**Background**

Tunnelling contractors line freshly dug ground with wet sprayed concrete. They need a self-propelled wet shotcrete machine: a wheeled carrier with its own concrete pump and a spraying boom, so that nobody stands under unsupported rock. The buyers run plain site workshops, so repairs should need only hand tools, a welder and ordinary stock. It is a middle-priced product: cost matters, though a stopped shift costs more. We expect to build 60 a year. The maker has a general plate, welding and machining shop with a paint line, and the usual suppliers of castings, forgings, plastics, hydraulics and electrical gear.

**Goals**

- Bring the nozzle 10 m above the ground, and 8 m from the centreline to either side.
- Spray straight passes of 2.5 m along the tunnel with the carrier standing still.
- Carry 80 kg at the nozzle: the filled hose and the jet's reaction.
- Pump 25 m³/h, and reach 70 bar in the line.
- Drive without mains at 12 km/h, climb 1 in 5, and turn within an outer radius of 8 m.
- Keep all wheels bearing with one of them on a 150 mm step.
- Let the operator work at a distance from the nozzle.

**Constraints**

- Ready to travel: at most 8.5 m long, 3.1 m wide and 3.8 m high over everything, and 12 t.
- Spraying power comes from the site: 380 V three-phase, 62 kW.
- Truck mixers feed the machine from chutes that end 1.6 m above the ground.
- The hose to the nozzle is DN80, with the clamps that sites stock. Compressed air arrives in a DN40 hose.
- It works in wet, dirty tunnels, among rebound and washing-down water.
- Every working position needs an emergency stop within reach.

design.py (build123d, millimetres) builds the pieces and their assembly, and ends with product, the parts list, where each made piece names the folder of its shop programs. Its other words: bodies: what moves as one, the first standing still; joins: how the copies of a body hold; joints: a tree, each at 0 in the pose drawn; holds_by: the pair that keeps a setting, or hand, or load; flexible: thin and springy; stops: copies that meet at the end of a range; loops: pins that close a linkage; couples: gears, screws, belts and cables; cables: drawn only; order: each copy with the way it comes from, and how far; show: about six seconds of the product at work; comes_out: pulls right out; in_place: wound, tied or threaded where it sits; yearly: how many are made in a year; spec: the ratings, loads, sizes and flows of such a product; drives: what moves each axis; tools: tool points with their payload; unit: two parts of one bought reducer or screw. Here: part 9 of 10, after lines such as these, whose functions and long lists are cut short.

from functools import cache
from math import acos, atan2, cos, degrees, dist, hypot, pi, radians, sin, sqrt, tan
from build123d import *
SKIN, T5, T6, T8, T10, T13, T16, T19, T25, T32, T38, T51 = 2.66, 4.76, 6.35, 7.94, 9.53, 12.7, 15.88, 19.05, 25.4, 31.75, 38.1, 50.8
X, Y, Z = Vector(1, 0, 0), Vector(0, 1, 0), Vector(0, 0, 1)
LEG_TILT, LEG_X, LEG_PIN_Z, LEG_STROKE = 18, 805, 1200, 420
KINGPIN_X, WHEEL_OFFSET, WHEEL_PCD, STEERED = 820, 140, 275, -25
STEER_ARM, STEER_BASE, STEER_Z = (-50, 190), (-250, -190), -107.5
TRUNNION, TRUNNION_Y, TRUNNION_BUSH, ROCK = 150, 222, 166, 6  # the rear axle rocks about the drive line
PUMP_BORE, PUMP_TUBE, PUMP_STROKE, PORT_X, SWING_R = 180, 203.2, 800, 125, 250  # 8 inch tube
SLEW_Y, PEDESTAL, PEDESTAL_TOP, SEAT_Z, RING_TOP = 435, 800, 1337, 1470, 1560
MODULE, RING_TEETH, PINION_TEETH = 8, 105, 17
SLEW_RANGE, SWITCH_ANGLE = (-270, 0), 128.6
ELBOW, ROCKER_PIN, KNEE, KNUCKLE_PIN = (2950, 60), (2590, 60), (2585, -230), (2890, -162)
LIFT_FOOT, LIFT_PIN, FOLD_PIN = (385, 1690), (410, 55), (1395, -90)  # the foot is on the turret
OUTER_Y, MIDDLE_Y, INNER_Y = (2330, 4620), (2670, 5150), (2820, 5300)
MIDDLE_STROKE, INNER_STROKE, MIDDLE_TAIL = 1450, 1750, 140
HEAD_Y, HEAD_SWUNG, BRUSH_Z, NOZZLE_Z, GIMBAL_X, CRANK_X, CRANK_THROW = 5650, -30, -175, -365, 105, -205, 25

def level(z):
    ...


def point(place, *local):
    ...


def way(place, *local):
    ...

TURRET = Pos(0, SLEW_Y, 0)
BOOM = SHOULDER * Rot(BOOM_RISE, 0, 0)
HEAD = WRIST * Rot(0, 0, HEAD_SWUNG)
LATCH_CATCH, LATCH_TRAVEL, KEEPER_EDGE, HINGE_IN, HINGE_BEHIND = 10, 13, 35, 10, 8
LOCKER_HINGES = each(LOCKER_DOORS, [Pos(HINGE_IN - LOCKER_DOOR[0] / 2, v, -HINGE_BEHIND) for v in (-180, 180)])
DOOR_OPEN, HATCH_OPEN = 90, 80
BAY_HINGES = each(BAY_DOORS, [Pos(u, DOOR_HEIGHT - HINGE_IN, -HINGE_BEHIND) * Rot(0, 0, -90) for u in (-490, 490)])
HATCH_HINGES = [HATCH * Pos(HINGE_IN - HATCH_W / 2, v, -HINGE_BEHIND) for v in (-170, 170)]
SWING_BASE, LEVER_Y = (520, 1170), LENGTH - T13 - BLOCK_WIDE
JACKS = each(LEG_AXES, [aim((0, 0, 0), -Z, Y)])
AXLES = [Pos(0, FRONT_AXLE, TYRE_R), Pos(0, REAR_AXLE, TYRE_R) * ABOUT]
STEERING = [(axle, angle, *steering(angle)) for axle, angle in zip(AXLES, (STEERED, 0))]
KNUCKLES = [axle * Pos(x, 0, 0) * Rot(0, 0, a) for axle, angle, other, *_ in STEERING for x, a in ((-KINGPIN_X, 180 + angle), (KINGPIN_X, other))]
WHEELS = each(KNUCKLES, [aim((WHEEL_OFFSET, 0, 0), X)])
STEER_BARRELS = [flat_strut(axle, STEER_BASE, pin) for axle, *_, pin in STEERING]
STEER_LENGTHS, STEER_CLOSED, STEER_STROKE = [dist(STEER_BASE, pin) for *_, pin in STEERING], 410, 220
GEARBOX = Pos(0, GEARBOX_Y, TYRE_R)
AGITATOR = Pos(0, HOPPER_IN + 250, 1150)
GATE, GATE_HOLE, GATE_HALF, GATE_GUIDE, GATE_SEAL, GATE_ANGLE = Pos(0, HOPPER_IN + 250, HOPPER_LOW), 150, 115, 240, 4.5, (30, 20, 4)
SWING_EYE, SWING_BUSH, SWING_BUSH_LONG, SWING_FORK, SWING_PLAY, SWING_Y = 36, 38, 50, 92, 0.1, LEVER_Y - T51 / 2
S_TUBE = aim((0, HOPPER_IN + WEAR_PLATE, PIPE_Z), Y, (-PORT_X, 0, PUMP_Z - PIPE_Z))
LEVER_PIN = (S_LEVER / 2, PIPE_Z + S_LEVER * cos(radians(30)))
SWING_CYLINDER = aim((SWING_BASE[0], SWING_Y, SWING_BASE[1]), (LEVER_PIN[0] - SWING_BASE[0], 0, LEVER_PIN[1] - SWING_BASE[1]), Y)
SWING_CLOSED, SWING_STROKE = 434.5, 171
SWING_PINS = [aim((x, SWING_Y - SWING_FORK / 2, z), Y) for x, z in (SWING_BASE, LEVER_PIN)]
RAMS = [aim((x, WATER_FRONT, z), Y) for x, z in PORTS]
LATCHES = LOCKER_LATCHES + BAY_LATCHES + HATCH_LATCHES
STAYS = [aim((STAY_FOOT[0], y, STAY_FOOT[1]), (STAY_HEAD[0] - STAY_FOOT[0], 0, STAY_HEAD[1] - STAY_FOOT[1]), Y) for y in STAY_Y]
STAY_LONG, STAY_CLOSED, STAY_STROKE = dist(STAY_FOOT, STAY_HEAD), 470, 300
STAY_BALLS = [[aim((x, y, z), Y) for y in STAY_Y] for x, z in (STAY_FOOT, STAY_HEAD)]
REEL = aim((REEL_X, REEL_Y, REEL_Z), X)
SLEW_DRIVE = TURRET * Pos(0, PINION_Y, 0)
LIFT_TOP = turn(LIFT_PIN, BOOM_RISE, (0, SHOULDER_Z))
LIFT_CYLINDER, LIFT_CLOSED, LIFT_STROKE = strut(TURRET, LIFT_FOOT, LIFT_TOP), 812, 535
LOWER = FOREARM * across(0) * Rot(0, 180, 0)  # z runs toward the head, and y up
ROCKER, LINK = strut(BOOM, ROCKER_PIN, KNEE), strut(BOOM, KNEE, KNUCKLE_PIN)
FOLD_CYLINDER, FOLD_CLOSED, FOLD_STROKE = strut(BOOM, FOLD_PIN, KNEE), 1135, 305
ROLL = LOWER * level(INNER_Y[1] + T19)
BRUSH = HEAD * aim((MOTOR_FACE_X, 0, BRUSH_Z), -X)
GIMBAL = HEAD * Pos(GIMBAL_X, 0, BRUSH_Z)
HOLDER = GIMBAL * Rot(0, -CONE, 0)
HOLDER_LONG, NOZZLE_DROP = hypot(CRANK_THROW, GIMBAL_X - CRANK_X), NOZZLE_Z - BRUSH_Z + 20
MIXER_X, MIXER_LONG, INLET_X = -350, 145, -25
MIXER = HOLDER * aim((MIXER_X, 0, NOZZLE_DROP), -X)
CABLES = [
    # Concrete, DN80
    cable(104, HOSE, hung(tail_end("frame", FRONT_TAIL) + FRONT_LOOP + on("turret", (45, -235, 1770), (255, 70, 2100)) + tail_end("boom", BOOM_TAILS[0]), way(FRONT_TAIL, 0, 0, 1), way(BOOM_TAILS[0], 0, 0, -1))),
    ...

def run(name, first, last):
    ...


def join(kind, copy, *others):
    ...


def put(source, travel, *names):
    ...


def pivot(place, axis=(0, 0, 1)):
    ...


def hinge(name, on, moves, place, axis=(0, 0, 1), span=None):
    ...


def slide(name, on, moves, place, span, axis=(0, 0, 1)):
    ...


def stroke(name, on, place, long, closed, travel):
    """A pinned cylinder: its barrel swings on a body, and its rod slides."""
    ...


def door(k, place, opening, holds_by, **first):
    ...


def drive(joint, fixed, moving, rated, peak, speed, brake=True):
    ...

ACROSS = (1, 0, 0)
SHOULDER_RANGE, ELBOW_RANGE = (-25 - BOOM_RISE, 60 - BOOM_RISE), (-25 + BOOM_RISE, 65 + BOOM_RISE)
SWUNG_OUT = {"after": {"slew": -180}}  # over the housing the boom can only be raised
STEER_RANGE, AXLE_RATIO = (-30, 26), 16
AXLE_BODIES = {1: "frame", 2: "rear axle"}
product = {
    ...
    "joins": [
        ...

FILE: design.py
        *join("weld", "Pipe bracket-1", "Front cheek-1"),
        *join("weld", "Pipe bracket-2", "Front skirt-1"),
        *join("weld", "Pipe bracket-3", "Front skirt-1"),
        *join("weld", "Pipe bracket-4", "Rear skirt-1"),
        *join("weld", "Pipe bracket-5", "Rear cheek-1"),
        *join("weld", "Rear step-1", "Rear plate-1"),
        *join("weld", "Rear step-2", "Rear plate-1"),
        *join("weld", "Step cheek-1", "Rear step-1"),
        *join("weld", "Step cheek-2", "Rear step-1"),
        *join("weld", "Step cheek-3", "Rear step-2"),
        *join("weld", "Step cheek-4", "Rear step-2"),
        *join("weld", "Lamp hood-1", "Front plate-1"),
        *join("weld", "Lamp hood-2", "Front plate-1"),
        *join("weld", "Manifold bracket-1", "Front plate-1"),
        *join("weld", "Manifold bracket-2", "Front plate-1"),
        *join("weld", "Air manifold-1", "Manifold bracket-2", "Manifold bracket-1", "Manifold sleeve-1"),
        *join("weld", "Earth stud-1", "Cab deck-1"),
        *join("weld", "Mirror socket-1", "Mirror foot-1"),
        *join("weld", "Housing front-1", *run("Weld nut M6", 31, 34)),
        *join("weld", "Mirror socket-2", "Mirror foot-2"),
        *join("weld", "Cab front-1", *run("Weld nut M6", 35, 38)),
        *join("weld", "Foot lug-1", "Outrigger foot-1"),
        *join("weld", "Foot lug-2", "Outrigger foot-1"),
        *join("weld", "Outrigger leg-1", "Outrigger foot-1"),
        *join("weld", "Foot lug-3", "Outrigger foot-2"),
        *join("weld", "Foot lug-4", "Outrigger foot-2"),
        *join("weld", "Outrigger leg-2", "Outrigger foot-2"),
        *join("weld", "Foot lug-5", "Outrigger foot-3"),
        *join("weld", "Foot lug-6", "Outrigger foot-3"),
        *join("weld", "Outrigger leg-3", "Outrigger foot-3"),
        *join("weld", "Foot lug-7", "Outrigger foot-4"),
        *join("weld", "Foot lug-8", "Outrigger foot-4"),
        *join("weld", "Outrigger leg-4", "Outrigger foot-4"),
        *join("press", "Trunnion bush-1", "Axle hanger-1"),
        *join("press", "Trunnion bush-2", "Axle hanger-2"),
        *join("weld", "Cylinder socket-1", "Water box rear-1"),
        *join("weld", "Cylinder socket-2", "Water box rear-1"),
        *join("weld", "Water box trough-1", "Water box rear-1"),
        *join("weld", "Water box front-1", "Water box trough-1"),
        *join("weld", "Weld nut M12-1", "Water box trough-1"),
        *join("weld", "Weld nut M12-2", "Water box trough-1"),
        *join("weld", "Water box rear-1", *run("Water box stay", 1, 4)),
        *join("weld", "Weld socket-7", "Water box trough-1"),
        *join("weld", "Spacer flange-1", "Spacer tube-1"),
        *join("weld", "Spacer flange-2", "Spacer tube-1"),
        *join("weld", "Spacer flange-3", "Spacer tube-2"),
        *join("weld", "Spacer flange-4", "Spacer tube-2"),
        *join("weld", "Shaft boss-1", "Hopper front-1"),
        *join("weld", "Hopper trough-1", "Hopper front-1"),
        *join("weld", "Hopper back-1", "Hopper trough-1"),
        *join("press", "Shaft bush-1", "Shaft boss-1"),
        *join("press", "Shaft seal-1", "Shaft boss-1"),
        *join("weld", "S-tube shaft-1", "S-tube arm-1"),
        *join("weld", "S-tube inlet-1", "S-tube arm-1"),
        *join("weld", "S-tube slant-1", "S-tube inlet-1"),
        *join("weld", "S-tube outlet-1", "S-tube slant-1"),
        *join("weld", "S-tube gusset-1", "S-tube slant-1", "S-tube arm-1", "S-tube shaft-1"),
        *join("clamp", "Swing lever-1", "S-tube shaft-1"),
        *join("press", "Swing bush-1", "Swing lug-1"),
        *join("press", "Swing bush-2", "Swing lever-1"),
        *join("weld", "Spring cup-1", "S-tube arm-1"),
        *join("weld", "Agitator paddle-1", "Agitator tube-1"),
        *join("weld", "Agitator paddle-2", "Agitator tube-1"),
        *join("weld", "Agitator paddle-3", "Agitator tube-1"),
        *join("weld", "Agitator paddle-4", "Agitator tube-1"),
        *join("weld", "Lever guard-1", "Lever guard cheek-1"),
        *join("weld", "Hopper trough-1", "Agitator boss-1", "Agitator boss-2", "Gate rail-1", "Gate rail-2"),
        *join("glue", "Gate seal-1", "Hopper trough-1"),
        *join("press", "Agitator seal-1", "Agitator boss-1"),
        *join("press", "Agitator seal-2", "Agitator boss-2"),
        *join("press", "Agitator seal-3", "Agitator housing-1"),
        *join("press", "Agitator bush-1", "Agitator housing-1"),
        *join("press", "Outlet seal-1", "Outlet bearing-1"),
        *join("press", "Outlet seal-2", "Outlet bush-1"),
        *join("press", "Outlet bush-1", "Outlet bearing-1"),
        *join("weld", "Pipe collar-1", "Rear pipe-1"),
        *join("weld", "Pipe collar-2", "Rear pipe-1"),
        *join("weld", "Pipe collar-3", "Long pipe-1"),
        *join("weld", "Pipe collar-4", "Long pipe-1"),
        *join("weld", "Pipe collar-5", "Front pipe-1"),
        *join("weld", "Pipe collar-6", "Front pipe-1"),
        *join("clamp", "Clamp half-1", "Pipe collar-6", "Pipe elbow-1"),
        *join("clamp", "Clamp half-2", "Pipe collar-6", "Pipe elbow-1"),
        *join("clamp", "Clamp half-3", "Pipe collar-4", "Pipe collar-5"),
        *join("clamp", "Clamp half-4", "Pipe collar-4", "Pipe collar-5"),
        *join("clamp", "Clamp half-5", "Pipe collar-2", "Pipe collar-3"),
        *join("clamp", "Clamp half-6", "Pipe collar-2", "Pipe collar-3"),
        *join("clamp", "Clamp half-7", "Return elbow-1", "Pipe collar-1"),
        *join("clamp", "Clamp half-8", "Return elbow-1", "Pipe collar-1"),
        *join("clamp", "Clamp half-9", "Pipe elbow-1", "Hose tail-1"),
        *join("clamp", "Clamp half-10", "Pipe elbow-1", "Hose tail-1"),
        *join("clamp", "Clamp half-11", "Reducer-1", "Return elbow-1"),
        *join("clamp", "Clamp half-12", "Reducer-1", "Return elbow-1"),
        *join("clamp", "Wide clamp half-1", "Outlet elbow-1", "Outlet bearing-1"),
        *join("clamp", "Wide clamp half-2", "Outlet elbow-1", "Outlet bearing-1"),
        *join("clamp", "Wide clamp half-3", "Outlet elbow-1", "Reducer-1"),
        *join("clamp", "Wide clamp half-4", "Outlet elbow-1", "Reducer-1"),
        *join("weld", "Cabinet side-1", "Cabinet shell-1"),
        *join("weld", "Cabinet side-2", "Cabinet shell-1"),
        *join("weld", "Cabinet frame-1", "Cabinet shell-1", "Cabinet side-2", "Cabinet side-1"),
        *join("weld", "Earth stud-2", "Cabinet shell-1"),
        *join("weld", "Earth stud-3", "Cabinet shell-1"),
        *join("weld", "Earth stud-4", "Cabinet shell-1"),
        *join("weld", "Earth stud-5", "Cabinet shell-1"),
        *join("weld", "Earth stud-6", "Cabinet cover-1"),
        *join("glue", "Cover gasket-1", "Cabinet cover-1"),
        *join("weld", "Door rib-1", "Cabinet door-1"),
        *join("weld", "Stay lug-1", "Door rib-1", "Cabinet door-1"),
        *join("weld", "Weld nut M6-39", "Cabinet door-1"),
        *join("weld", "Weld nut M6-40", "Cabinet door-1"),
        *join("weld", "Cabinet door-1", "Hinge door leaf-18", "Hinge door leaf-17"),
        *join("weld", "Door louvre-1", "Louvred door-1"),
        *join("weld", "Door louvre-2", "Louvred door-1"),
        *join("weld", "Door louvre-3", "Louvred door-1"),
        *join("weld", "Door louvre-4", "Louvred door-1"),
        *join("weld", "Door louvre-5", "Louvred door-1"),
        *join("weld", "Door louvre-6", "Louvred door-1"),
        *join("weld", "Door louvre-7", "Louvred door-1"),
        *join("weld", "Door rib-2", "Louvred door-1"),
        *join("weld", "Stay lug-2", "Door rib-2", "Louvred door-1"),
        *join("weld", "Weld nut M6-41", "Louvred door-1"),
        *join("weld", "Weld nut M6-42", "Louvred door-1"),
        *join("weld", "Louvred door-1", "Hinge door leaf-20", "Hinge door leaf-19"),
        *join("weld", "Canopy rib-1", "Canopy roof-1"),
        *join("weld", "Canopy rib-2", "Canopy roof-1"),
        *join("weld", "Canopy rib-3", "Canopy roof-1"),
        *join("weld", "Canopy rib-4", "Canopy roof-1"),
        *join("weld", "Canopy rib-5", "Canopy roof-1"),
        *join("weld", "Canopy post-1", "Canopy rib-2"),
        *join("weld", "Canopy post-2", "Canopy rib-2"),
        *join("weld", "Canopy post-3", "Canopy rib-3"),
        *join("weld", "Canopy post-4", "Canopy rib-3"),
        *join("weld", "Tab plate-5", "Canopy post-1"),
        *join("weld", "Tab plate-6", "Canopy post-2"),
        *join("weld", "Tab plate-7", "Canopy post-3"),
        *join("weld", "Tab plate-8", "Canopy post-4"),
        *join("weld", "Reel drum-1", "Reel back disc-1"),
        *join("weld", "Reel handle-1", "Reel disc-1"),
        *join("weld", "Reel spoke-1", "Reel drum-1"),
        *join("weld", "Reel spoke-2", "Reel drum-1"),
        *join("weld", "Reel spoke-3", "Reel drum-1"),
        *join("weld", "Reel spoke-4", "Reel drum-1"),
        *join("weld", "Reel spoke-5", "Reel drum-1"),
        *join("weld", "Reel spoke-6", "Reel drum-1"),
        *join("weld", "Reel spoke-7", "Reel drum-1"),
        *join("weld", "Reel spoke-8", "Reel drum-1"),
        *join("weld", "Reel spoke-9", "Reel drum-1", "Reel back disc-1"),
        *join("weld", "Reel spoke-10", "Reel drum-1", "Reel back disc-1"),
        *join("weld", "Reel spoke-11", "Reel drum-1", "Reel back disc-1"),
        *join("weld", "Reel spoke-12", "Reel drum-1", "Reel back disc-1"),
        *join("weld", "Reel spoke-13", "Reel drum-1", "Reel back disc-1"),
        *join("weld", "Reel spoke-14", "Reel drum-1", "Reel back disc-1"),
        *join("weld", "Reel spoke-15", "Reel drum-1", "Reel back disc-1"),
        *join("weld", "Reel spoke-16", "Reel drum-1", "Reel back disc-1"),
        *join("weld", "Reel rim-1", *run("Reel spoke", 1, 8)),
        *join("weld", "Reel rim-2", *run("Reel spoke", 9, 16)),
        *join("weld", "Grille slat-1", "Grille frame-1"),
        *join("weld", "Grille slat-2", "Grille frame-1"),
        *join("weld", "Grille slat-3", "Grille frame-1"),
        *join("weld", "Grille slat-4", "Grille frame-1"),
        *join("weld", "Grille slat-5", "Grille frame-1"),
        *join("weld", "Air elbow-1", "Air manifold-1"),
        *join("weld", "Air coupling-1", "Air elbow-1", "Air return pipe-1"),
        *join("weld", "Air elbow-2", "Air return pipe-1"),
        *join("weld", "Air return pipe-2", "Air elbow-2"),
        *join("weld", "Air elbow-3", "Air return pipe-2"),
        *join("weld", "Air coupling-2", "Air elbow-3"),
        *join("weld", "Air valve-1", "Air manifold-1"),
        *join("clamp", "Mirror-1", "Mirror arm-1"),
        *join("clamp", "Mirror-2", "Mirror arm-2"),
        *join("rests", "Water tank-1", "Tank cradle-1", "Tank cradle-2"),
        *join("rests", "Accelerator tank-1", "Front deck-1"),
        *join("weld", "Turret side-1", "Turret base-1"),
        *join("weld", "Turret side-2", "Turret base-1"),
        *join("weld", "Turret back-1", "Turret side-2", "Turret side-1", "Turret base-1"),
        *join("weld", "Turret front-1", "Turret side-1", "Turret side-2", "Turret base-1"),
        *join("weld", "Buttress gusset-1", "Turret side-1", "Turret base-1"),
        *join("weld", "Buttress gusset-2", "Turret side-1", "Turret base-1"),
        *join("weld", "Buttress gusset-3", "Turret side-2", "Turret base-1"),
        *join("weld", "Buttress gusset-4", "Turret side-2", "Turret base-1"),
        *join("weld", "Buttress-1", "Buttress gusset-2", "Buttress gusset-1", "Turret side-1", "Turret base-1"),
        *join("weld", "Buttress-2", "Buttress gusset-4", "Buttress gusset-3", "Turret side-2", "Turret base-1"),
        *join("weld", "Shoulder boss-1", "Turret side-1"),
        *join("weld", "Shoulder boss-2", "Turret side-2"),
        *join("weld", "Lift lug-1", "Turret base-1", "Turret back-1"),
        *join("weld", "Lift lug-2", "Turret base-1", "Turret back-1"),
        *join("weld", "Slew flag-1", "Turret base-1"),
        *join("weld", "Slew flag-2", "Turret base-1"),
        *join("weld", "Slew dog-1", "Turret base-1"),
        *join("weld", "Shelf bracket-1", "Turret front-1"),
        *join("weld", "Shelf bracket-2", "Turret front-1"),
        *join("weld", "Valve shelf-1", "Shelf bracket-2", "Shelf bracket-1"),
        *join("weld", "Boom side-1", "Boom hub-1"),
        *join("weld", "Boom side-2", "Boom hub-1"),
        *join("weld", "Nose plate-1", "Boom side-1"),
        *join("weld", "Nose plate-2", "Boom side-2"),
        *join("weld", "Boom belly-1", "Boom side-1", "Boom side-2", "Nose plate-2", "Nose plate-1"),
        *join("weld", "Boom top-1", "Boom side-2", "Boom side-1", "Nose plate-2", "Nose plate-1"),
        *join("weld", "Nose cover-1", "Nose plate-2", "Nose plate-1", "Boom top-1"),
        *join("weld", "Boom doubler-1", "Boom side-1"),
        *join("weld", "Boom doubler-2", "Boom side-2"),
        *join("weld", "Fold cheek-1", "Boom belly-1"),
        *join("weld", "Fold cheek-2", "Boom belly-1"),
        *join("weld", "Cylinder boss-1", "Boom side-1"),
        *join("weld", "Cylinder boss-2", "Boom side-2"),
        *join("weld", "Cylinder boss-3", "Fold cheek-1", "Boom doubler-1"),
        *join("weld", "Cylinder boss-4", "Fold cheek-2", "Boom doubler-2"),
        *join("weld", "Stay block-6", "Boom top-1", "Cylinder boss-1", "Boom side-1"),
        *join("weld", "Stay block-7", "Boom top-1", "Cylinder boss-2", "Boom side-2"),
        *join("weld", "Nose boss-1", "Nose plate-1"),
        *join("weld", "Nose boss-2", "Nose plate-2"),
        *join("weld", "Nose boss-3", "Nose plate-1"),
        *join("weld", "Nose boss-4", "Nose plate-2"),
        *join("weld", "Oil pipe clamp-1", "Boom top-1"),
        *join("weld", "Oil pipe clamp-2", "Boom top-1"),
        *join("weld", "Oil pipe clamp-3", "Boom top-1"),
        *join("weld", "Oil pipe-1", "Oil pipe clamp-3", "Oil pipe clamp-2", "Oil pipe clamp-1"),
        *join("weld", "Oil pipe-2", "Oil pipe clamp-3", "Oil pipe clamp-2", "Oil pipe clamp-1"),
        *join("weld", "Oil pipe-3", "Oil pipe clamp-3", "Oil pipe clamp-2", "Oil pipe clamp-1"),
        *join("weld", "Oil pipe-4", "Oil pipe clamp-3", "Oil pipe clamp-2", "Oil pipe clamp-1"),
        *join("weld", "Oil pipe-5", "Oil pipe clamp-3", "Oil pipe clamp-2", "Oil pipe clamp-1"),
        *join("weld", "Oil pipe-6", "Oil pipe clamp-3", "Oil pipe clamp-2", "Oil pipe clamp-1"),
        *join("weld", "Oil pipe-7", "Oil pipe clamp-3", "Oil pipe clamp-2", "Oil pipe clamp-1"),
        *join("weld", "Oil pipe-8", "Oil pipe clamp-3", "Oil pipe clamp-2", "Oil pipe clamp-1"),
        *join("weld", "Oil pipe-9", "Oil pipe clamp-3", "Oil pipe clamp-2", "Oil pipe clamp-1"),
        *join("weld", "Oil pipe-10", "Oil pipe clamp-3", "Oil pipe clamp-2", "Oil pipe clamp-1"),
        *join("weld", "Oil pipe-11", "Oil pipe clamp-3", "Oil pipe clamp-2", "Oil pipe clamp-1"),
        *join("weld", "Oil pipe-12", "Oil pipe clamp-3", "Oil pipe clamp-2", "Oil pipe clamp-1"),
        *join("weld", "Boom pipe bracket-1", "Boom side-2"),
        *join("weld", "Boom pipe bracket-2", "Boom side-2"),
        *join("weld", "Pipe collar-7", "Boom pipe-1"),
        *join("weld", "Pipe collar-8", "Boom pipe-1"),
        *join("press", "Shoulder bush-1", "Boom hub-1"),
        *join("press", "Shoulder bush-2", "Boom hub-1"),
        *join("weld", "Inner half-2", "Inner half-1"),
        *join("weld", "Tip flange-1", "Inner half-2", "Inner half-1"),
        *join("weld", "Hose bulkhead-1", "Tip flange-1"),
        *join("weld", "Middle half-2", "Middle half-1"),
        *join("weld", "Middle tail-1", "Middle half-1"),
        *join("weld", "Middle tail-2", "Middle half-2", "Middle tail-1"),
        *join("weld", "Middle collar-1", "Middle half-1", "Middle half-2"),
        *join("weld", "Middle collar-2", "Middle half-1", "Middle half-2"),
        *join("weld", "Hose lug-1", "Middle collar-2"),
        *[[f"Pad insert-{k}", f"Slide pad-{20 + (k + 1) // 2}", "press"] for k in range(1, 33)],
        *[[f"Pad insert-{k}", "Barrel guide-1", "press"] for k in (33, 34)],
        *join("weld", "Outer half-2", "Outer half-1"),
        *join("weld", "Outer collar-1", "Outer half-1", "Outer half-2"),
        *join("weld", "Outer collar-2", "Outer half-1", "Outer half-2"),
        *join("weld", "Saddle plate-1", "Outer half-1", "Outer half-2"),
        *join("weld", "Saddle plate-2", "Outer half-1", "Outer half-2"),
        *join("weld", "Hose lug-2", "Saddle plate-2"),
        *join("weld", "Saddle floor-1", "Saddle plate-2", "Saddle plate-1"),
        *join("weld", "Saddle far end-1", "Saddle plate-1", "Saddle plate-2", "Saddle floor-1"),
        *join("weld", "Saddle near end-1", "Saddle floor-1", "Saddle plate-2", "Saddle plate-1"),
        *join("weld", "Saddle top-1", "Saddle plate-1", "Saddle plate-2", "Outer half-2", "Saddle far end-1"),
        *join("weld", "Knuckle cheek-1", "Saddle plate-1"),
        *join("weld", "Knuckle cheek-2", "Saddle plate-1"),
        *join("weld", "Pivot hub-1", "Knuckle cheek-2", "Knuckle cheek-1"),
        *join("weld", "Forearm doubler-1", "Outer half-2"),
        *join("weld", "Heel plate-1", "Outer half-1", "Outer half-2"),
        *join("weld", "Tray bearer-1", "Outer half-2"),
        *join("weld", "Tray bearer-2", "Outer half-2"),
        *join("weld", "Hose tray-1", "Tray bearer-2", "Tray bearer-1", "Outer collar-2", "Outer collar-1"),
        *join("weld", "Lamp post-1", "Outer half-2"),
        *join("weld", "Lamp bar-1", "Lamp post-1"),
        *join("weld", "Lamp stand-1", "Saddle top-1"),
        *join("press", "Pin bush-1", "Pivot hub-1"),
        *join("press", "Pin bush-2", "Pivot hub-1"),
        *join("weld", "Rocker arm-1", "Pivot hub-2"),
        *join("weld", "Rocker arm-2", "Pivot hub-2"),
        *join("press", "Pin bush-3", "Pivot hub-2"),
        *join("press", "Pin bush-4", "Pivot hub-2"),
        *join("weld", "Link plate-1", "Link web-1"),
        *join("weld", "Link plate-2", "Link web-1"),
        *join("press", "Link bush-1", "Link plate-1"),
        *join("press", "Link bush-2", "Link plate-2"),
        *join("press", "Link bush-3", "Link plate-1"),
        *join("press", "Link bush-4", "Link plate-2"),
        *join("clamp", "Clamp half-13", "Pipe collar-7", "Boom elbow-1"),
        *join("clamp", "Clamp half-14", "Pipe collar-7", "Boom elbow-1"),
        *join("clamp", "Clamp half-15", "Boom elbow-1", "Hose tail-2"),
        *join("clamp", "Clamp half-16", "Boom elbow-1", "Hose tail-2"),
        *join("clamp", "Clamp half-17", "Pipe collar-8", "Hose tail-3"),
        *join("clamp", "Clamp half-18", "Pipe collar-8", "Hose tail-3"),
        *join("weld", "Motor lug-1", "Head plate-1"),
        *join("weld", "Gimbal lug-1", "Head plate-1"),
        *join("weld", "Front leg-1", "Nozzle pipe-1"),
        *join("weld", "Rear leg-1", "Nozzle pipe-1"),
        *join("weld", "Mixing body-1", "Nozzle pipe-1"),
        *join("weld", "Air tail-1", "Mixing body-1"),
        *join("weld", "Inlet elbow-1", "Nozzle pipe-1"),
        *join("clamp", "Nozzle clamp half-1", "Mixing body-1", "Nozzle-1"),
        *join("clamp", "Nozzle clamp half-2", "Mixing body-1", "Nozzle-1"),
        *join("press", "Ball seat-1", "Front leg-1"),
        *join("press", "Yoke pin-1", "Rear leg-1", "Holder yoke-1"),
        *join("press", "Yoke pin-2", "Rear leg-1", "Holder yoke-1"),
        *join("press", "Yoke pin-3", "Gimbal lug-1", "Holder yoke-2"),
        *join("press", "Yoke pin-4", "Gimbal lug-1", "Holder yoke-2"),
        *join("tie", "Tarpaulin-1", "Boom top-1"),
    ],
    "joints": [
        # Machines of this kind also swivel the forearm at the saddle; here it is welded fast
        hinge("slew", "frame", "turret", TURRET * level(RING_TOP), span=SLEW_RANGE),
        hinge("shoulder", "turret", "boom", BOOM, ACROSS, SHOULDER_RANGE) | SWUNG_OUT,
        hinge("elbow", "boom", "forearm", BOOM * Pos(0, *ELBOW), ACROSS, ELBOW_RANGE) | SWUNG_OUT,
        slide("first stage", "forearm", "middle", LOWER * level(OUTER_Y[1]), (0, MIDDLE_STROKE)),
        slide("second stage", "middle", "inner", LOWER * level(MIDDLE_Y[1]), (0, INNER_STROKE)),
        hinge("head roll", "inner", "roll", ROLL, span=(-180, 180)),
        hinge("head swing", "roll", "head", HEAD, span=(-90 - HEAD_SWUNG - 120, -90 - HEAD_SWUNG + 120)),
        hinge("brushing", "head", "crank", BRUSH),
        hinge("gimbal nod", "head", "cross", GIMBAL, (0, 1, 0)),
        hinge("gimbal wag", "cross", "holder", HOLDER),
        hinge("slew pinion", "frame", "slew pinion", SLEW_DRIVE * level(RING_TOP)),
        *stroke("lift", "turret", LIFT_CYLINDER, dist(LIFT_FOOT, LIFT_TOP), LIFT_CLOSED, LIFT_STROKE),
        *stroke("elbow", "boom", FOLD_CYLINDER, dist(FOLD_PIN, KNEE), FOLD_CLOSED, FOLD_STROKE),
        hinge("rocker", "boom", "rocker", ROCKER, ACROSS),
        hinge("link", "rocker", "link", LINK, ACROSS),
        *[slide(f"outrigger {k}", "frame", f"leg {k}", jack, (0, LEG_STROKE)) for k, jack in enumerate(JACKS, 1)],
        hinge("axle rock", "frame", "rear axle", Pos(AXLES[1].position), (0, 1, 0), (-ROCK, ROCK)) | {"holds_by": "load"},
        hinge("front steering", "frame", "knuckle 1", KNUCKLES[0], span=[a - STEERED for a in STEER_RANGE]),
        hinge("front far knuckle", "frame", "knuckle 2", KNUCKLES[1]),
        hinge("rear steering", "rear axle", "knuckle 3", KNUCKLES[2], span=STEER_RANGE),
        hinge("rear near knuckle", "rear axle", "knuckle 4", KNUCKLES[3]),
        *[hinge(f"tie rod {k}", f"knuckle {2 * k - 1}", f"tie rod {k}", axle * Pos(*near, STEER_Z)) for k, (axle, _, _, near, *_) in enumerate(STEERING, 1)],
        *[hinge(f"steering barrel {k}", AXLE_BODIES[k], f"steering barrel {k}", place, ACROSS) for k, place in enumerate(STEER_BARRELS, 1)],
        *[slide(f"steering rod {k}", f"steering barrel {k}", f"steering rod {k}", place, (STEER_CLOSED - long, STEER_CLOSED + STEER_STROKE - long)) for k, (place, long) in enumerate(zip(STEER_BARRELS, STEER_LENGTHS), 1)],
        hinge("travel", "frame", "drive line", GEARBOX, (0, 1, 0)),
        *[hinge(f"axle shaft {k}", AXLE_BODIES[k], f"axle shaft {k}", Pos(axle.position), ACROSS) for k, axle in enumerate(AXLES, 1)],
        *[hinge(f"wheel {k}", f"knuckle {k}", f"wheel {k}", wheel, (0, 0, 1 if wheel.position.X > 0 else -1)) for k, wheel in enumerate(WHEELS, 1)],
        slide("near piston", "frame", "piston 1", RAMS[0], (0, PUMP_STROKE)),
        slide("far piston", "frame", "piston 2", RAMS[1], (-PUMP_STROKE, 0)),
        hinge("s-tube", "frame", "s-tube", S_TUBE, (0, 0, -1), (0, 60)),
        *stroke("swing", "frame", SWING_CYLINDER, dist(SWING_BASE, LEVER_PIN), SWING_CLOSED, SWING_STROKE),
        hinge("agitator", "frame", "agitator", AGITATOR, ACROSS),
        slide("gate", "frame", "gate", GATE * level(-T8), (0, 200), ACROSS) | {"comes_out": True, "holds_by": ["Gate seal-1", "Bottom gate-1"]},
        hinge("reel", "frame", "reel", REEL),
        *[door(k, place, DOOR_OPEN, "hand") for k, place in enumerate(LOCKER_HINGES[::2], 1)],
        *[door(k + 8, place, DOOR_OPEN, [f"Stay rod-{k}", f"Stay barrel-{k}"]) for k, place in enumerate(BAY_HINGES[::2], 1)],
        door(11, HATCH_HINGES[0], HATCH_OPEN, "hand", slew=-90),  # the lift cylinder stands before the hatch
        *[slide(f"latch {k}", f"door {k}", f"latch {k}", place, (0, LATCH_TRAVEL), (-1, 0, 0)) | {"holds_by": [f"Latch bolt-{k}", f"Paddle latch-{k}"]} for k, place in enumerate(LATCHES, 1)],
        *[joint for k, place in enumerate(STAYS, 1) for joint in stroke(f"stay {k}", "frame", place, STAY_LONG, STAY_CLOSED, STAY_STROKE)],
    ],
    "loops": [
        {"between": ["lift rod", "boom"], **pivot(BOOM * Pos(0, *LIFT_PIN), ACROSS)},
        {"between": ["elbow rod", "rocker"], **pivot(LINK, ACROSS)},
        {"between": ["link", "forearm"], **pivot(BOOM * Pos(0, *KNUCKLE_PIN), ACROSS)},
        {"between": ["holder", "crank"], "type": "ball", **pivot(HOLDER * Pos(-HOLDER_LONG, 0, 0), ACROSS)},
        {"between": ["swing rod", "s-tube"], **pivot(SWING_PINS[1] * level(SWING_FORK / 2))},
        *[{"between": [f"stay {k} rod", f"door {k + 8}"], **pivot(ball)} for k, ball in enumerate(STAY_BALLS[1], 1)],
        *[{"between": [f"tie rod {k}", f"knuckle {2 * k}"], **pivot(axle * Pos(*far, STEER_Z))} for k, (axle, *_, far, _) in enumerate(STEERING, 1)],
        *[{"between": [f"steering rod {k}", f"knuckle {2 * k - 1}"], **pivot(axle * Pos(*pin, STEER_Z))} for k, (axle, *_, pin) in enumerate(STEERING, 1)],
    ],
    "couples": [
        {"follows": "slew pinion", "drive": "slew", "ratio": -RING_TEETH / PINION_TEETH, "between": ["Slew pinion-1", "Slew gear ring-1"]},
        *[{"follows": f"axle shaft {k}", "drive": "travel", "ratio": 4 / AXLE_RATIO, "between": [f"Axle shaft-{k}", f"Axle pinion-{k}"], "unit": True} for k in (1, 2)],
        *[{"follows": f"wheel {k}", "drive": f"axle shaft {(k + 1) // 2}", "ratio": 1 / 4, "between": [f"Wheel hub-{k}", f"Axle shaft-{(k + 1) // 2}"], "unit": True} for k in (1, 2, 3, 4)],
    ],
    "stops": [
        *[{"joint": f"door {k}", "at": 0, "between": pair} for k, pair in enumerate([*([f"Locker door-{n}", f"Locker keeper-{n}"] for n in range(1, 9)), ["Cabinet door-1", "Locker keeper-9"], ["Louvred door-1", "Locker keeper-10"], ["Hatch-1", "Hatch keeper-1"]], 1)],
        *[{"joint": f"door {k}", "at": DOOR_OPEN, "between": [f"Hinge door leaf-{2 * k}", f"Hinge frame leaf-{2 * k}"]} for k in range(1, 11)],
        {"joint": "door 11", "at": HATCH_OPEN, "between": ["Hinge door leaf-21", "Hatch frame leaf-1"]},
        {"joint": "gate", "at": 0, "between": ["Bottom gate-1", "Gate rail-1"]},
        *[{"joint": "axle rock", "at": at, "between": ["Axle housing-2", f"Hanger cheek-{k}"]} for k, at in ((1, ROCK), (2, -ROCK))],
        *[{"joint": f"latch {k}", "at": at, "between": [f"Latch bolt-{k}", f"Paddle latch-{k}"]} for k in range(1, 12) for at in (0, LATCH_TRAVEL)],
        *[{"joint": joint, "at": at, "between": ["Twin barrel-1", rod_copy]} for joint, rod_copy, end in (("first stage", "Heel rod-1", MIDDLE_STROKE), ("second stage", "Tip rod-1", INNER_STROKE)) for at in (0, end)],
        *[{"joint": f"outrigger {k}", "at": at, "between": [f"Jack barrel-{k}", f"Jack rod-{k}"]} for k in (1, 2, 3, 4) for at in (0, LEG_STROKE)],
        *[{"joint": joint, "at": at, "between": [f"Ram barrel-{k}", f"Ram rod-{k}"]} for k, joint, end in ((1, "near piston", PUMP_STROKE), (2, "far piston", -PUMP_STROKE)) for at in (0, end)],
    ],
    # Rated at 200 bar and peak at 250, at the weakest place in each range, and for the boom in the way that lifts;
    # the rams are relieved at 200 bar, the telescope at 120, and the jacks, steering, slew and small motors under their own limits
    # "brake" is a spring brake or a load-holding valve
    "drives": [
        drive("slew", "Slew drive-1", "Slew pinion-1", 15000, 20000, 6),
        drive("shoulder", "Lift barrel-1", "Lift rod-1", 67000, 84000, 4),
        drive("elbow", "Elbow barrel-1", "Elbow rod-1", 30000, 37000, 6),
        drive("first stage", "Twin barrel-1", "Heel rod-1", 30000, 37000, 120),
        drive("second stage", "Twin barrel-1", "Tip rod-1", 30000, 37000, 120),
        drive("head roll", "Roll actuator-1", "Roll flange-1", 1400, 1750, 36),
        drive("head swing", "Swing actuator-1", "Swing flange-1", 1100, 1400, 36),
        drive("brushing", "Brush motor-1", "Brush shaft-1", 90, 120, 360, False),
        *[drive(f"outrigger {k}", f"Jack barrel-{k}", f"Jack rod-{k}", 80000, 100000, 50) for k in (1, 2, 3, 4)],
        drive("front steering", "Steering barrel-1", "Steering rod-1", 4000, 6000, 15, False),
        drive("rear steering", "Steering barrel-2", "Steering rod-2", 4000, 6000, 15, False),
        drive("travel", "Travel gearbox-1", "Gearbox output-1", 1200, 1500, 8200),
        drive("near piston", "Ram barrel-1", "Ram rod-1", 207000, 207000, 400, False),
        drive("far piston", "Ram barrel-2", "Ram rod-2", 207000, 207000, 400, False),
        drive("s-tube", "Swing barrel-1", "Swing rod-1", 3900, 4900, 200, False),
        drive("agitator", "Agitator motor-1", "Agitator drive shaft-1", 450, 550, 180, False),
        drive("reel", "Reel drive-1", "Reel hub-1", 300, 400, 90),
    ],
    "tools": [{"on": "Nozzle-1", "at": point(MIXER, 0, 0, MIXER_LONG + 355), "payload_kg": 80}],  # the filled hose and the jet's reaction
    # Supply rails
    #   380 V three-phase, 125 A: reel > slip rings > isolator > earth-leakage breaker > starter > pump motor (103 A, six 25 mm2
    #     leads for star and delta), dosing pump (4 A) and wash pump (9 A); the trailing cable's earth core ends on a stud of the
    #     cabinet, and the motor, the frame and the cabinet's cover each have their own earth lead
    #   24 V, 40 A: the power supply on mains, the battery and alternator on diesel, both to the fused terminal strip; 34 A are
    #     drawn steadily, and the battery covers the bursts of the vibrator and the grease pump
    #   24 V switched, five outputs of the safety relay, 16 A each: the starter's coils, the valve driver board, the PLC's switched
    #     outputs, the dump valve and the diesel's fuel solenoid. Six stop buttons, the radio's own and the grate switch open all
    #     five: motor and diesel stop, every valve centres, the pumps unload and the accumulator empties, on mains or on battery
    # Drivers and inputs; a black or grey lead is a sheathed cable that carries all of its load's cores, the return too
    #   16 boom coils, 1.2 A, eight at a time: PLC PWM outputs > valve driver board > turret loom > junction box > plugs
    #   pump, S-tube, agitator, jack and reel coils, 1.2 A: safety relay > PLC switched outputs > valve block loom
    #   dump valve, 1.2 A, and fuel solenoid, 1 A: each on its own lead from the safety relay, past the PLC
    #   lamps 2 A each, vibrator 9 A, cooler fan 10 A, grease pump 3 A: fused ways of the strip
    #   stroke switches, slew encoder and limit switch, flowmeter, operator panel and radio receiver: PLC inputs
    #   stop buttons (the cab's two in series, and the rear plate's two), radio stop and grate switch: six two-channel inputs of the safety relay
    #   key switch, direction lever, parking brake and range coils, 1.2 A each: the cab's loom
    #   brakes and load-holding valves are hydraulic, and shut when their lines lose pressure
    "cables": CABLES,
    "order": [
        {"put": ["Rail-1"]},
        put(Z, 20, "Rail-2"),
        put(Z, 120, *run("Cross member", 1, 5)),
        put(Z, 640, "Front plate-1"),
        put(Z, 640, "Rear plate-1"),
        put(Z, 940, *run("Outrigger sleeve", 1, 4)),
        put((-0.30902, 0, -0.95106), 140, "Sleeve collar-1"),
        put((0.30902, 0, -0.95106), 140, "Sleeve collar-2"),
        put((-0.30902, 0, -0.95106), 140, "Sleeve collar-3"),
        put((0.30902, 0, -0.95106), 140, "Sleeve collar-4"),
        put(Z, 20, *run("Sleeve cap", 1, 4)),
        put(-X, 700, "Bulkhead-1"),
        put(X, 700, "Bulkhead-2"),
        put(-X, 700, "Bulkhead-3"),
        put(X, 700, "Bulkhead-4"),
        put(Z, 120, "Sill-1", "Sill-2"),
        put(Z, 120, *run("Deck bearer", 1, 12)),
        put(-X, 40, "Knee plate-3", "Knee plate-4"),
        put(-Z, 200, *run("Bracket stay", 2, 4)),
        put(-X, 300, "Bracket stay-1", "Bracket stay-5"),
        put(-Z, 20, "Axle stool-1", "Axle stool-2"),
        put(-Z, 20, "Axle seat-1", "Axle seat-2"),
        put(-Z, 20, "Hanger cheek-1", "Hanger cheek-2"),
        put(-Z, 20, "Gearbox bearer-1"),
        put(Z, 560, "Front cheek-1", "Front cheek-2"),
        put(Z, 790, "Front skirt-1", "Front skirt-2"),
        put(Z, 790, "Rear skirt-1", "Rear skirt-2"),
        put(Z, 540, "Rear cheek-1", "Rear cheek-2"),
        put(-Z, 400, *run("Locker keeper", 1, 8)),
        put(-Z, 580, "Hinge frame leaf-1", "Hinge door leaf-1"),
        put(-Y, 250, "Hinge frame leaf-2", "Hinge door leaf-2"),
        put(Y, 90, "Hinge frame leaf-3", "Hinge door leaf-3"),
        {"put": ["Hinge frame leaf-4", "Hinge door leaf-4"], "path": [[0, 80, 0], [0, 0, -780]]},
        put(-Z, 580, "Hinge frame leaf-5", "Hinge door leaf-5"),
        put(Y, 1380, "Hinge frame leaf-6", "Hinge door leaf-6"),
        put(Y, 210, "Hinge frame leaf-7", "Hinge door leaf-7"),
        {"put": ["Hinge frame leaf-8", "Hinge door leaf-8"], "path": [[0, 80, 0], [0, 0, -780]]},
        put(-Y, 250, "Hinge frame leaf-9", "Hinge door leaf-9"),
        {"put": ["Hinge frame leaf-10", "Hinge door leaf-10"], "path": [[0, 20, 0], [260, 0, 0]]},
        put(-Z, 580, "Hinge frame leaf-11", "Hinge door leaf-11"),
        put(Y, 90, "Hinge frame leaf-12", "Hinge door leaf-12"),
        put(Y, 1380, "Hinge frame leaf-13", "Hinge door leaf-13"),
        {"put": ["Hinge frame leaf-14", "Hinge door leaf-14"], "path": [[0, 20, 0], [260, 0, 0]]},
        put(-Z, 580, "Hinge frame leaf-15", "Hinge door leaf-15"),
        put(Y, 210, "Hinge frame leaf-16", "Hinge door leaf-16"),
        put(-X, 30, *run("Locker door", 1, 4)),
        put(X, 30, *run("Locker door", 5, 8)),
        put(-Z, 430, "Weld nut M6-1"),
        put(-Y, 750, "Weld nut M6-2"),
        put(Y, 470, "Weld nut M6-3"),
        {"put": ["Weld nut M6-4"], "path": [[0, 20, 0], [0, 0, -620]]},
        put(-Z, 430, "Weld nut M6-5"),
        put(Y, 900, "Weld nut M6-6"),
        put(Y, 620, "Weld nut M6-7"),
        {"put": ["Weld nut M6-8"], "path": [[20, 0, 0], [0, 0, -630]]},
        put(-Y, 670, "Weld nut M6-9"),
        {"put": ["Weld nut M6-10"], "path": [[0, 300, 0], [0, 0, -630]]},
        put(-Z, 430, "Weld nut M6-11"),
        put(Y, 560, "Weld nut M6-12"),
        put(Y, 980, "Weld nut M6-13"),
        {"put": ["Weld nut M6-14"], "path": [[-20, 0, 0], [0, 0, -630]]},
        put(-Z, 420, "Weld nut M6-15"),
        put(Y, 700, "Weld nut M6-16"),
        put(-Z, 690, *run("Locker tub", 1, 4)),
        put(-Z, 50, *run("Locker floor", 1, 4)),
        {"put": ["Front deck-1"], "path": [[0, 300, 0], [0, 0, 470]]},
        {"put": ["Rear deck-1"], "path": [[0, -300, 0], [0, 0, 470]]},
        put(Z, 30, "Cab deck-1"),
        put(Z, 30, "Engine deck-1"),
        put(Z, 30, "Tank deck-1"),
        put(Z, 20, "Pedestal wall-1"),
        put(Z, 270, "Pedestal wall-2"),
        put(Z, 270, "Pedestal wall-3"),
        put(Z, 270, "Pedestal wall-4"),
        put(Z, 20, "Pedestal top-1"),
        put(Y, 220, "Knee plate-1", "Knee plate-2"),
        put(Z, 30, *run("Stay block", 1, 4)),
        put(Z, 20, "Pedestal tube-1"),
        put(Z, 20, "Ring seat-1"),
        put(Z, 40, *run("Guard bracket", 1, 4)),
        put(Z, 20, "Switch bracket-1"),
        put(Z, 20, "Housing front-1"),
        put(Y, 20, *run("Weld nut M6", 31, 34)),
        put(Z, 20, "Hatch frame-1"),
        put(Z, 1060, "Cabinet bay shell-1"),
        put(Z, 1060, "Motor bay shell-1"),
        put(Z, 1060, "Housing rear-1"),
        put(X, 20, "Locker keeper-9", "Locker keeper-10"),
        put(Z, 200, "Hatch keeper-1"),
        put(X, 2380, "Stay foot-1", "Stay foot-2"),
        put(X, 40, "Hinge frame leaf-17", "Hinge door leaf-17"),
        put(X, 40, "Hinge frame leaf-18", "Hinge door leaf-18"),
        put(X, 40, "Hinge frame leaf-19", "Hinge door leaf-19"),
        put(X, 40, "Hinge frame leaf-20", "Hinge door leaf-20"),
        put(Z, 500, "Hatch frame leaf-1", "Hinge door leaf-21"),
        put(Z, 160, "Hatch frame leaf-2", "Hinge door leaf-22"),
        {"put": ["Hatch-1"], "path": [[0, -20, 0], [0, 0, 750]]},
        put(Z, 230, "Weld nut M6-17", "Weld nut M6-18"),
        put(X, 580, *run("Front louvre", 1, 5)),
        put(Z, 1060, "Cabinet bay wall-1"),
        put(Z, 1060, "Motor bay wall-1"),
        {"put": ["Weld nut M6-19"], "path": [[40, 0, 0], [0, 0, 230]]},
        {"put": ["Weld nut M6-20"], "path": [[40, 0, 0], [0, 0, 230]]},
        {"put": ["Weld nut M6-21"], "path": [[40, 0, 0], [0, 0, 230]]},
        {"put": ["Weld nut M6-22"], "path": [[-40, 0, 0], [0, 0, 230]]},

        {"put": ["Weld nut M6-23"], "path": [[-40, 0, 0], [0, 0, 230]]},
        {"put": ["Weld nut M6-24"], "path": [[-40, 0, 0], [0, 0, 230]]},
        {"put": ["Weld nut M6-25"], "path": [[40, 0, 0], [0, 0, 230]]},
        {"put": ["Weld nut M6-26"], "path": [[40, 0, 0], [0, 0, 230]]},
        {"put": ["Weld nut M6-27"], "path": [[40, 0, 0], [0, 0, 230]]},
        {"put": ["Weld nut M6-28"], "path": [[-40, 0, 0], [0, 0, 230]]},
        {"put": ["Weld nut M6-29"], "path": [[-40, 0, 0], [0, 0, 230]]},
        {"put": ["Weld nut M6-30"], "path": [[-40, 0, 0], [0, 0, 230]]},
        put(Z, 1060, "Cab front-1"),
        {"put": [*run("Weld nut M6", 35, 38)], "path": [[0, 40, 0], [0, 0, 600]]},
        put(Z, 290, "Dash-1"),
        put(Z, 20, "Front pillar-1", "Front pillar-2"),
        put(Z, 20, "Rear pillar-1", "Rear pillar-2"),
        put(Z, 250, "Cab roof-1"),
        put(Z, 250, "Roof cheek-1", "Roof cheek-2"),
        put(Y, 40, "Cab back-1"),
        put(X, 80, "Grab handle-1"),
        put(X, 80, "Step stringer-1", "Step stringer-2"),
        put(X, 100, "Cab step-1", "Cab step-2"),
        put(Z, 20, "Motor bed-1", "Motor bed-2"),
        put(Z, 20, "Engine bed-1", "Engine bed-2"),
        put(Z, 20, "Oil tank shell-1"),
        put(-X, 40, "Suction port-1", "Weld socket-1", "Weld socket-2"),
        put(Z, 30, "Oil tank side-1"),
        put(Z, 760, "Oil tank end-1", "Oil tank end-2"),
        put(-Y, 30, "Weld socket-3"),
        put(Y, 30, "Weld socket-4"),
        put(Z, 760, "Tank baffle-1"),
        put(X, 40, "Weld socket-6", "Weld socket-5"),
        put(Z, 20, "Oil tank lid-1"),
        put(Z, 20, "Post plate-1", "Post plate-2"),
        put(Z, 20, "Rest post-1"),
        put(Z, 20, "Reel post-1"),
        put(Z, 20, "Post plate-3"),
        put(Z, 20, "Guide post-1", "Guide post-2"),
        put(Z, 90, "Guide bar-1"),
        put(Y, 100, "Guide bar-2"),
        {"put": ["Guide bar-3"], "path": [[0, -80, 0], [0, 0, 550]]},
        put(Z, 540, "Guide brace-1", "Guide brace-2"),
        put(Z, 20, "Swing lug-1"),
        put(Z, 230, "Stay block-5"),
        put(Z, 20, "Tank cradle-1", "Tank cradle-2"),
        put(Z, 20, *run("Tab plate", 1, 4)),
        put(Z, 160, *run("Pipe bracket", 1, 5)),
        put(Z, 540, "Rear step-1", "Rear step-2"),
        put(Z, 150, *run("Step cheek", 1, 4)),
        put(Z, 370, "Lamp hood-1", "Lamp hood-2"),
        {"group": "manifold", "steps": [
            {"put": ["Air manifold-1"]},
            put(X, 480, "Manifold sleeve-1"),
            put(-X, 40, "Manifold bracket-1"),
            put(X, 40, "Manifold bracket-2"),
        ]},
        put(-Y, 40, "@manifold"),
        put(Z, 20, "Earth stud-1"),
        put(Z, 340, "Mirror foot-1", "Mirror foot-2"),
        put(Z, 340, "Mirror socket-1", "Mirror socket-2"),
        put(-Y, 25, *run("Screw M6x12", 1, 8)),
        {"group": "leg 1", "steps": [
            {"put": ["Outrigger foot-1"]},
            put(Z, 20, "Foot lug-1", "Foot lug-2"),
            put(Z, 90, "Outrigger leg-1"),
            put((0.30902, 0, 0.95106), 830, "Jack barrel-1", "Jack rod-1"),
            put(Y, 210, "Foot pin-1"),
            put((-0.30902, 0, -0.95106), 80, "Circlip 30-1"),
        ]},
        put((-0.30902, 0, -0.95106), 950, "@leg 1"),
        {"group": "leg 2", "steps": [
            {"put": ["Outrigger foot-2"]},
            put(Z, 20, "Foot lug-3", "Foot lug-4"),
            put(Z, 90, "Outrigger leg-2"),
            put((-0.30902, 0, 0.95106), 830, "Jack barrel-2", "Jack rod-2"),
            put(-Y, 210, "Foot pin-2"),
            put((0.30902, 0, -0.95106), 80, "Circlip 30-2"),
        ]},
        put((0.30902, 0, -0.95106), 950, "@leg 2"),
        {"group": "leg 3", "steps": [
            {"put": ["Outrigger foot-3"]},
            put(Z, 20, "Foot lug-5", "Foot lug-6"),
            put(Z, 90, "Outrigger leg-3"),
            put((0.30902, 0, 0.95106), 830, "Jack barrel-3", "Jack rod-3"),
            put(Y, 210, "Foot pin-3"),
            put((-0.30902, 0, -0.95106), 80, "Circlip 30-3"),
        ]},
        put((-0.30902, 0, -0.95106), 950, "@leg 3"),
        {"group": "leg 4", "steps": [
            {"put": ["Outrigger foot-4"]},
            put(Z, 20, "Foot lug-7", "Foot lug-8"),
            put(Z, 90, "Outrigger leg-4"),
            put((-0.30902, 0, 0.95106), 830, "Jack barrel-4", "Jack rod-4"),
            put(-Y, 210, "Foot pin-4"),
            put((0.30902, 0, -0.95106), 80, "Circlip 30-4"),
        ]},
        put((0.30902, 0, -0.95106), 950, "@leg 4"),
        put(-Y, 240, "Jack pin-1", "Jack pin-2"),
        put(Y, 240, "Jack pin-3", "Jack pin-4"),
        put(-Z, 80, "Circlip 30-5", "Circlip 30-6"),
        put(Z, 80, "Circlip 30-7", "Circlip 30-8"),
        {"group": "axle 1", "steps": [
            {"put": ["Axle housing-1", "Axle pinion-1", "Axle shaft-1", "Steering knuckle-1", "Steering knuckle-2", "Wheel hub-1", "Wheel hub-2", "Tie rod-1"]},
            put(-Z, 70, "Steering barrel-1", "Steering rod-1"),
            put(-Z, 30, *run("Pin washer", 1, 4)),
            put(-Z, 50, "Pin washer-9"),
            put(-Z, 42, *run("Bolt M12x35", 1, 4)),
            put(-Z, 42, "Bolt M12x35-9"),
            put((-0.90631, 0.42262, 0), 310, "Rim-1", "Tyre-1"),
            put((0.92685, -0.37543, 0), 310, "Rim-2", "Tyre-2"),
            put((-0.90631, 0.42262, 0), 57, *run("Bolt M20x50", 1, 8)),
            put((0.92685, -0.37543, 0), 57, *run("Bolt M20x50", 9, 16)),
        ]},
        put(-Z, 390, "@axle 1"),
        *[{"group": f"hanger {k}", "steps": [{"put": [f"Axle hanger-{k}"]}, put(outward, 80, f"Trunnion bush-{k}"), put(-Z, 30, f"Grease nipple-{k}")]} for k, outward in ((1, -Y), (2, Y))],
        {"group": "axle 2", "steps": [
            {"put": ["Axle housing-2", "Axle pinion-2", "Axle shaft-2", "Steering knuckle-3", "Steering knuckle-4", "Wheel hub-3", "Wheel hub-4", "Tie rod-2"]},
            put(-Y, 150, "@hanger 1"),
            put(Y, 150, "@hanger 2"),
            put(-Z, 70, "Steering barrel-2", "Steering rod-2"),
            put(-Z, 20, *run("Pin washer", 5, 8)),
            put(-Z, 50, "Pin washer-10"),
            put(-Z, 42, *run("Bolt M12x35", 5, 8)),
            put(-Z, 42, "Bolt M12x35-10"),
            put(X, 310, "Rim-3", "Tyre-3"),
            put(-X, 310, "Rim-4", "Tyre-4"),
            put(X, 57, *run("Bolt M20x50", 17, 24)),
            put(-X, 57, *run("Bolt M20x50", 25, 32)),
        ]},
        put(-Z, 390, "@axle 2"),
        {"put": ["Bolt M20x50-33", "Bolt M20x50-39", "Bolt M20x50-40"], "path": [[0, 0, 67], [0, -280, 0], [0, 0, -400]]},
        {"put": [*run("Bolt M20x50", 34, 38)], "path": [[0, 0, 67], [0, -660, 0], [0, 0, -400]]},
        {"put": [*run("Bolt M20x80", 1, 6)], "path": [[0, -105, 0], [0, 0, -500]]},
        {"put": [*run("Bolt M20x80", 7, 12)], "path": [[0, 105, 0], [0, 0, -500]]},
        put(-Z, 20, "Travel gearbox-1", "Gearbox output-1"),
        {"put": [*run("Bolt M16x45", 1, 4)], "path": [[0, 0, 60], [0, -400, 0]]},
        put(-Z, 160, "Propeller shaft-1", "Propeller shaft-2"),
        {"put": ["Bolt M10x25-5", "Bolt M10x25-6", "Bolt M10x25-17", "Bolt M10x25-18"], "path": [[0, 41, 0], [0, 0, -400]]},
        {"put": ["Bolt M10x25-7", "Bolt M10x25-8"], "path": [[0, 41, 0], [0, 0, 280], [400, 0, 0]]},
        {"put": ["Bolt M10x25-9", "Bolt M10x25-10", "Bolt M10x25-13", "Bolt M10x25-14"], "path": [[0, -41, 0], [0, 0, -400]]},
        {"put": ["Bolt M10x25-11"], "path": [[0, -41, 0], [-100, 0, 0], [0, 0, -400]]},
        {"put": ["Bolt M10x25-12"], "path": [[0, -41, 0], [100, 0, 0], [0, 0, -400]]},
        {"put": ["Bolt M10x25-15", "Bolt M10x25-16"], "path": [[0, -41, 0], [0, 0, 460], [0, -400, 0]]},
        {"put": ["Bolt M10x25-19", "Bolt M10x25-20"], "path": [[0, 41, 0], [0, 0, 280], [0, 400, 0]]},
        {"group": "water box", "steps": [
            {"put": ["Water box rear-1"]},
            put(Z, 300, "Cylinder socket-1", "Cylinder socket-2"),
            put(-Y, 20, *run("Water box stay", 1, 4)),
            put(-Z, 320, "Water box trough-1"),
            put(Z, 320, "Water box front-1"),
            put(Z, 190, "Weld nut M12-1", "Weld nut M12-2"),
            put(-Z, 30, "Weld socket-7"),
        ]},
        {"group": "spacer 1", "steps": [
            {"put": ["Spacer tube-1"]},
            put(Z, 120, "Spacer flange-1", "Spacer flange-2"),
        ]},
        {"group": "spacer 2", "steps": [
            {"put": ["Spacer tube-2"]},
            put(Z, 120, "Spacer flange-3", "Spacer flange-4"),
        ]},
        {"group": "hopper", "steps": [
            {"put": ["Hopper front-1"]},
            put(Y, 100, "Shaft boss-1"),
            put(Y, 40, "Hopper trough-1"),
            put(Z, 810, "Hopper back-1"),
            put(-X, 40, "Agitator boss-1"),
            put(X, 40, "Agitator boss-2"),
            put(-Z, 40, "Gate rail-1", "Gate rail-2"),
            put(-Y, 60, "Port ring-1", "Port ring-2"),
            put(Y, 20, "Port O-ring-1", "Port O-ring-2"),
            put(-Y, 40, "Port O-ring-3", "Port O-ring-4"),
            {"put": ["Wear plate-1"], "path": [[0, 20, 0], [0, 0, 980]]},
            put(-Y, 62, *run("Bolt M12x55", 1, 6)),
            put(-Y, 110, "Shaft bush-1"),
            put(Y, 40, "Shaft seal-1"),
            put(-Y, 60, *run("Tie bolt", 1, 4)),
        ]},
        {"group": "s-tube", "steps": [
            {"put": ["S-tube arm-1"]},
            put(Y, 240, "S-tube shaft-1"),
            put(Y, 90, "S-tube inlet-1"),
            put(Z, 190, "S-tube slant-1"),
            put(Z, 190, "S-tube outlet-1"),
            put(Z, 230, "S-tube gusset-1"),
            put(-Y, 60, "Spring cup-1"),
            put(-Y, 60, "Rubber spring-1"),
            put(-Y, 50, "Cutting ring-1"),
        ]},
        {"group": "pump", "steps": [
            {"put": ["@water box"]},
            put(-Y, 200, "Ram barrel-1", "Ram rod-1"),
            put(-Y, 1000, "Ram barrel-2", "Ram rod-2"),
            put(-Y, 65, *run("Bolt M16x45", 5, 12)),
            put(Z, 150, "@spacer 1"),
            put(Z, 150, "@spacer 2"),
            {"put": ["Bolt M12x35-11"], "path": [[0, 52, 0], [170, 0, 0], [0, 0, 400]]},
            {"put": ["Bolt M12x35-12", "Bolt M12x35-13"], "path": [[0, 52, 0], [-45, 0, 0], [0, 0, 400]]},
            {"put": ["Bolt M12x35-14", "Bolt M12x35-18"], "path": [[0, 52, 0], [0, 0, 400]]},
            {"put": ["Bolt M12x35-15"], "path": [[0, 52, 0], [400, 0, 0]]},
            {"put": ["Bolt M12x35-16", "Bolt M12x35-17"], "path": [[0, 52, 0], [-400, 0, 0]]},
            put(Y, 70, "Piston cup-1"),
            put(Z, 180, "Piston cup-2"),
            {"put": ["Bolt M12x35-19"], "path": [[0, -52, 0], [170, 0, 0], [0, 0, 400]]},
            {"put": ["Bolt M12x35-20", "Bolt M12x35-21"], "path": [[0, -52, 0], [-45, 0, 0], [0, 0, 400]]},
            {"put": ["Bolt M12x35-22", "Bolt M12x35-26"], "path": [[0, -52, 0], [0, 0, 400]]},
            {"put": ["Bolt M12x35-23"], "path": [[0, -52, 0], [400, 0, 0]]},
            {"put": ["Bolt M12x35-24", "Bolt M12x35-25"], "path": [[0, -52, 0], [-400, 0, 0]]},
            put(Y, 30, "Port O-ring-5", "Port O-ring-6"),
            put(Y, 920, "Concrete cylinder-1", "Concrete cylinder-2"),
            put(Y, 1080, "@hopper"),
            {"put": [*run("Nut M20", 1, 4)], "path": [[0, -40, 0], [0, 0, 400]]},
            put(Y, 640, "@s-tube"),
            put(Y, 110, "Outlet plate-1"),
            put(Y, 65, *run("Bolt M16x45", 13, 20)),
            put(-X, 110, "Proximity switch-1"),
            put(X, 110, "Proximity switch-2"),
        ]},
        put(Y, 2380, "@pump"),
        {"put": ["Ball valve-1"], "path": [[0, 0, -40], [0, 42, 0], [0, 0, -400]]},
        {"put": [*run("Bolt M16x35", 1, 3), *run("Bolt M16x35", 6, 8)], "path": [[0, -55, 0], [0, 0, -400]]},
        {"put": ["Bolt M16x35-4", "Bolt M16x35-5"], "path": [[0, -55, 0], [0, 0, 400]]},
        {"put": ["Bolt M12x45-1"], "path": [[0, 400, 0], [-150, 0, 0], [0, 0, -400]]},
        {"put": ["Bolt M12x45-2"], "path": [[0, 400, 0], [-280, 0, 0], [0, 0, -400]]},
        {"put": ["Bolt M12x45-3"], "path": [[0, 400, 0], [-420, 0, 0], [0, 0, -400]]},
        {"put": ["Bolt M12x45-4"], "path": [[0, 400, 0], [-550, 0, 0], [0, 0, -400]]},
        {"put": ["Swing lever-1"], "path": [[0, -86, 0], [0, 0, 350]]},
        put(-Y, 60, "Swing bush-1", "Swing bush-2"),
        {"put": ["Drawing nut-1"], "path": [[0, -40, 0], [0, 0, 350]]},
        {"put": ["Bolt M12x45-5", "Bolt M12x45-6"], "path": [[0, -52, 0], [0, 0, 400]]},
        {"put": ["Bolt M20x80-13"], "path": [[85 * k for k in way(S_TUBE, 0, 1, 0)], [0, -85, 0], [110, 0, 0], [0, 0, 400]]},
        put(Z, 100, "Swing barrel-1", "Swing rod-1"),
        {"put": ["Swing pin-1"], "path": [[0, -105, 0], [0, 0, 280]]},
        {"put": ["Swing pin-2"], "path": [[0, -105, 0], [0, 0, 280]]},
        put(-Z, 80, "Circlip 30-9"),
        put(-Z, 80, "Circlip 30-10"),
        {"group": "lever guard", "steps": [
            {"put": ["Lever guard-1"]},
            put(X, 20, "Lever guard cheek-1"),
        ]},
        put(Z, 220, "@lever guard"),
        put(X, 1510, "Water box cover-1"),
        put(Z, 27, *run("Bolt M8x16", 1, 4)),
        {"group": "agitator", "steps": [
            {"put": ["Agitator tube-1"]},
            put(Z, 60, *run("Agitator paddle", 1, 4)),
        ]},
        put(-X, 60, "Agitator seal-1"),
        put(X, 60, "Agitator seal-2"),
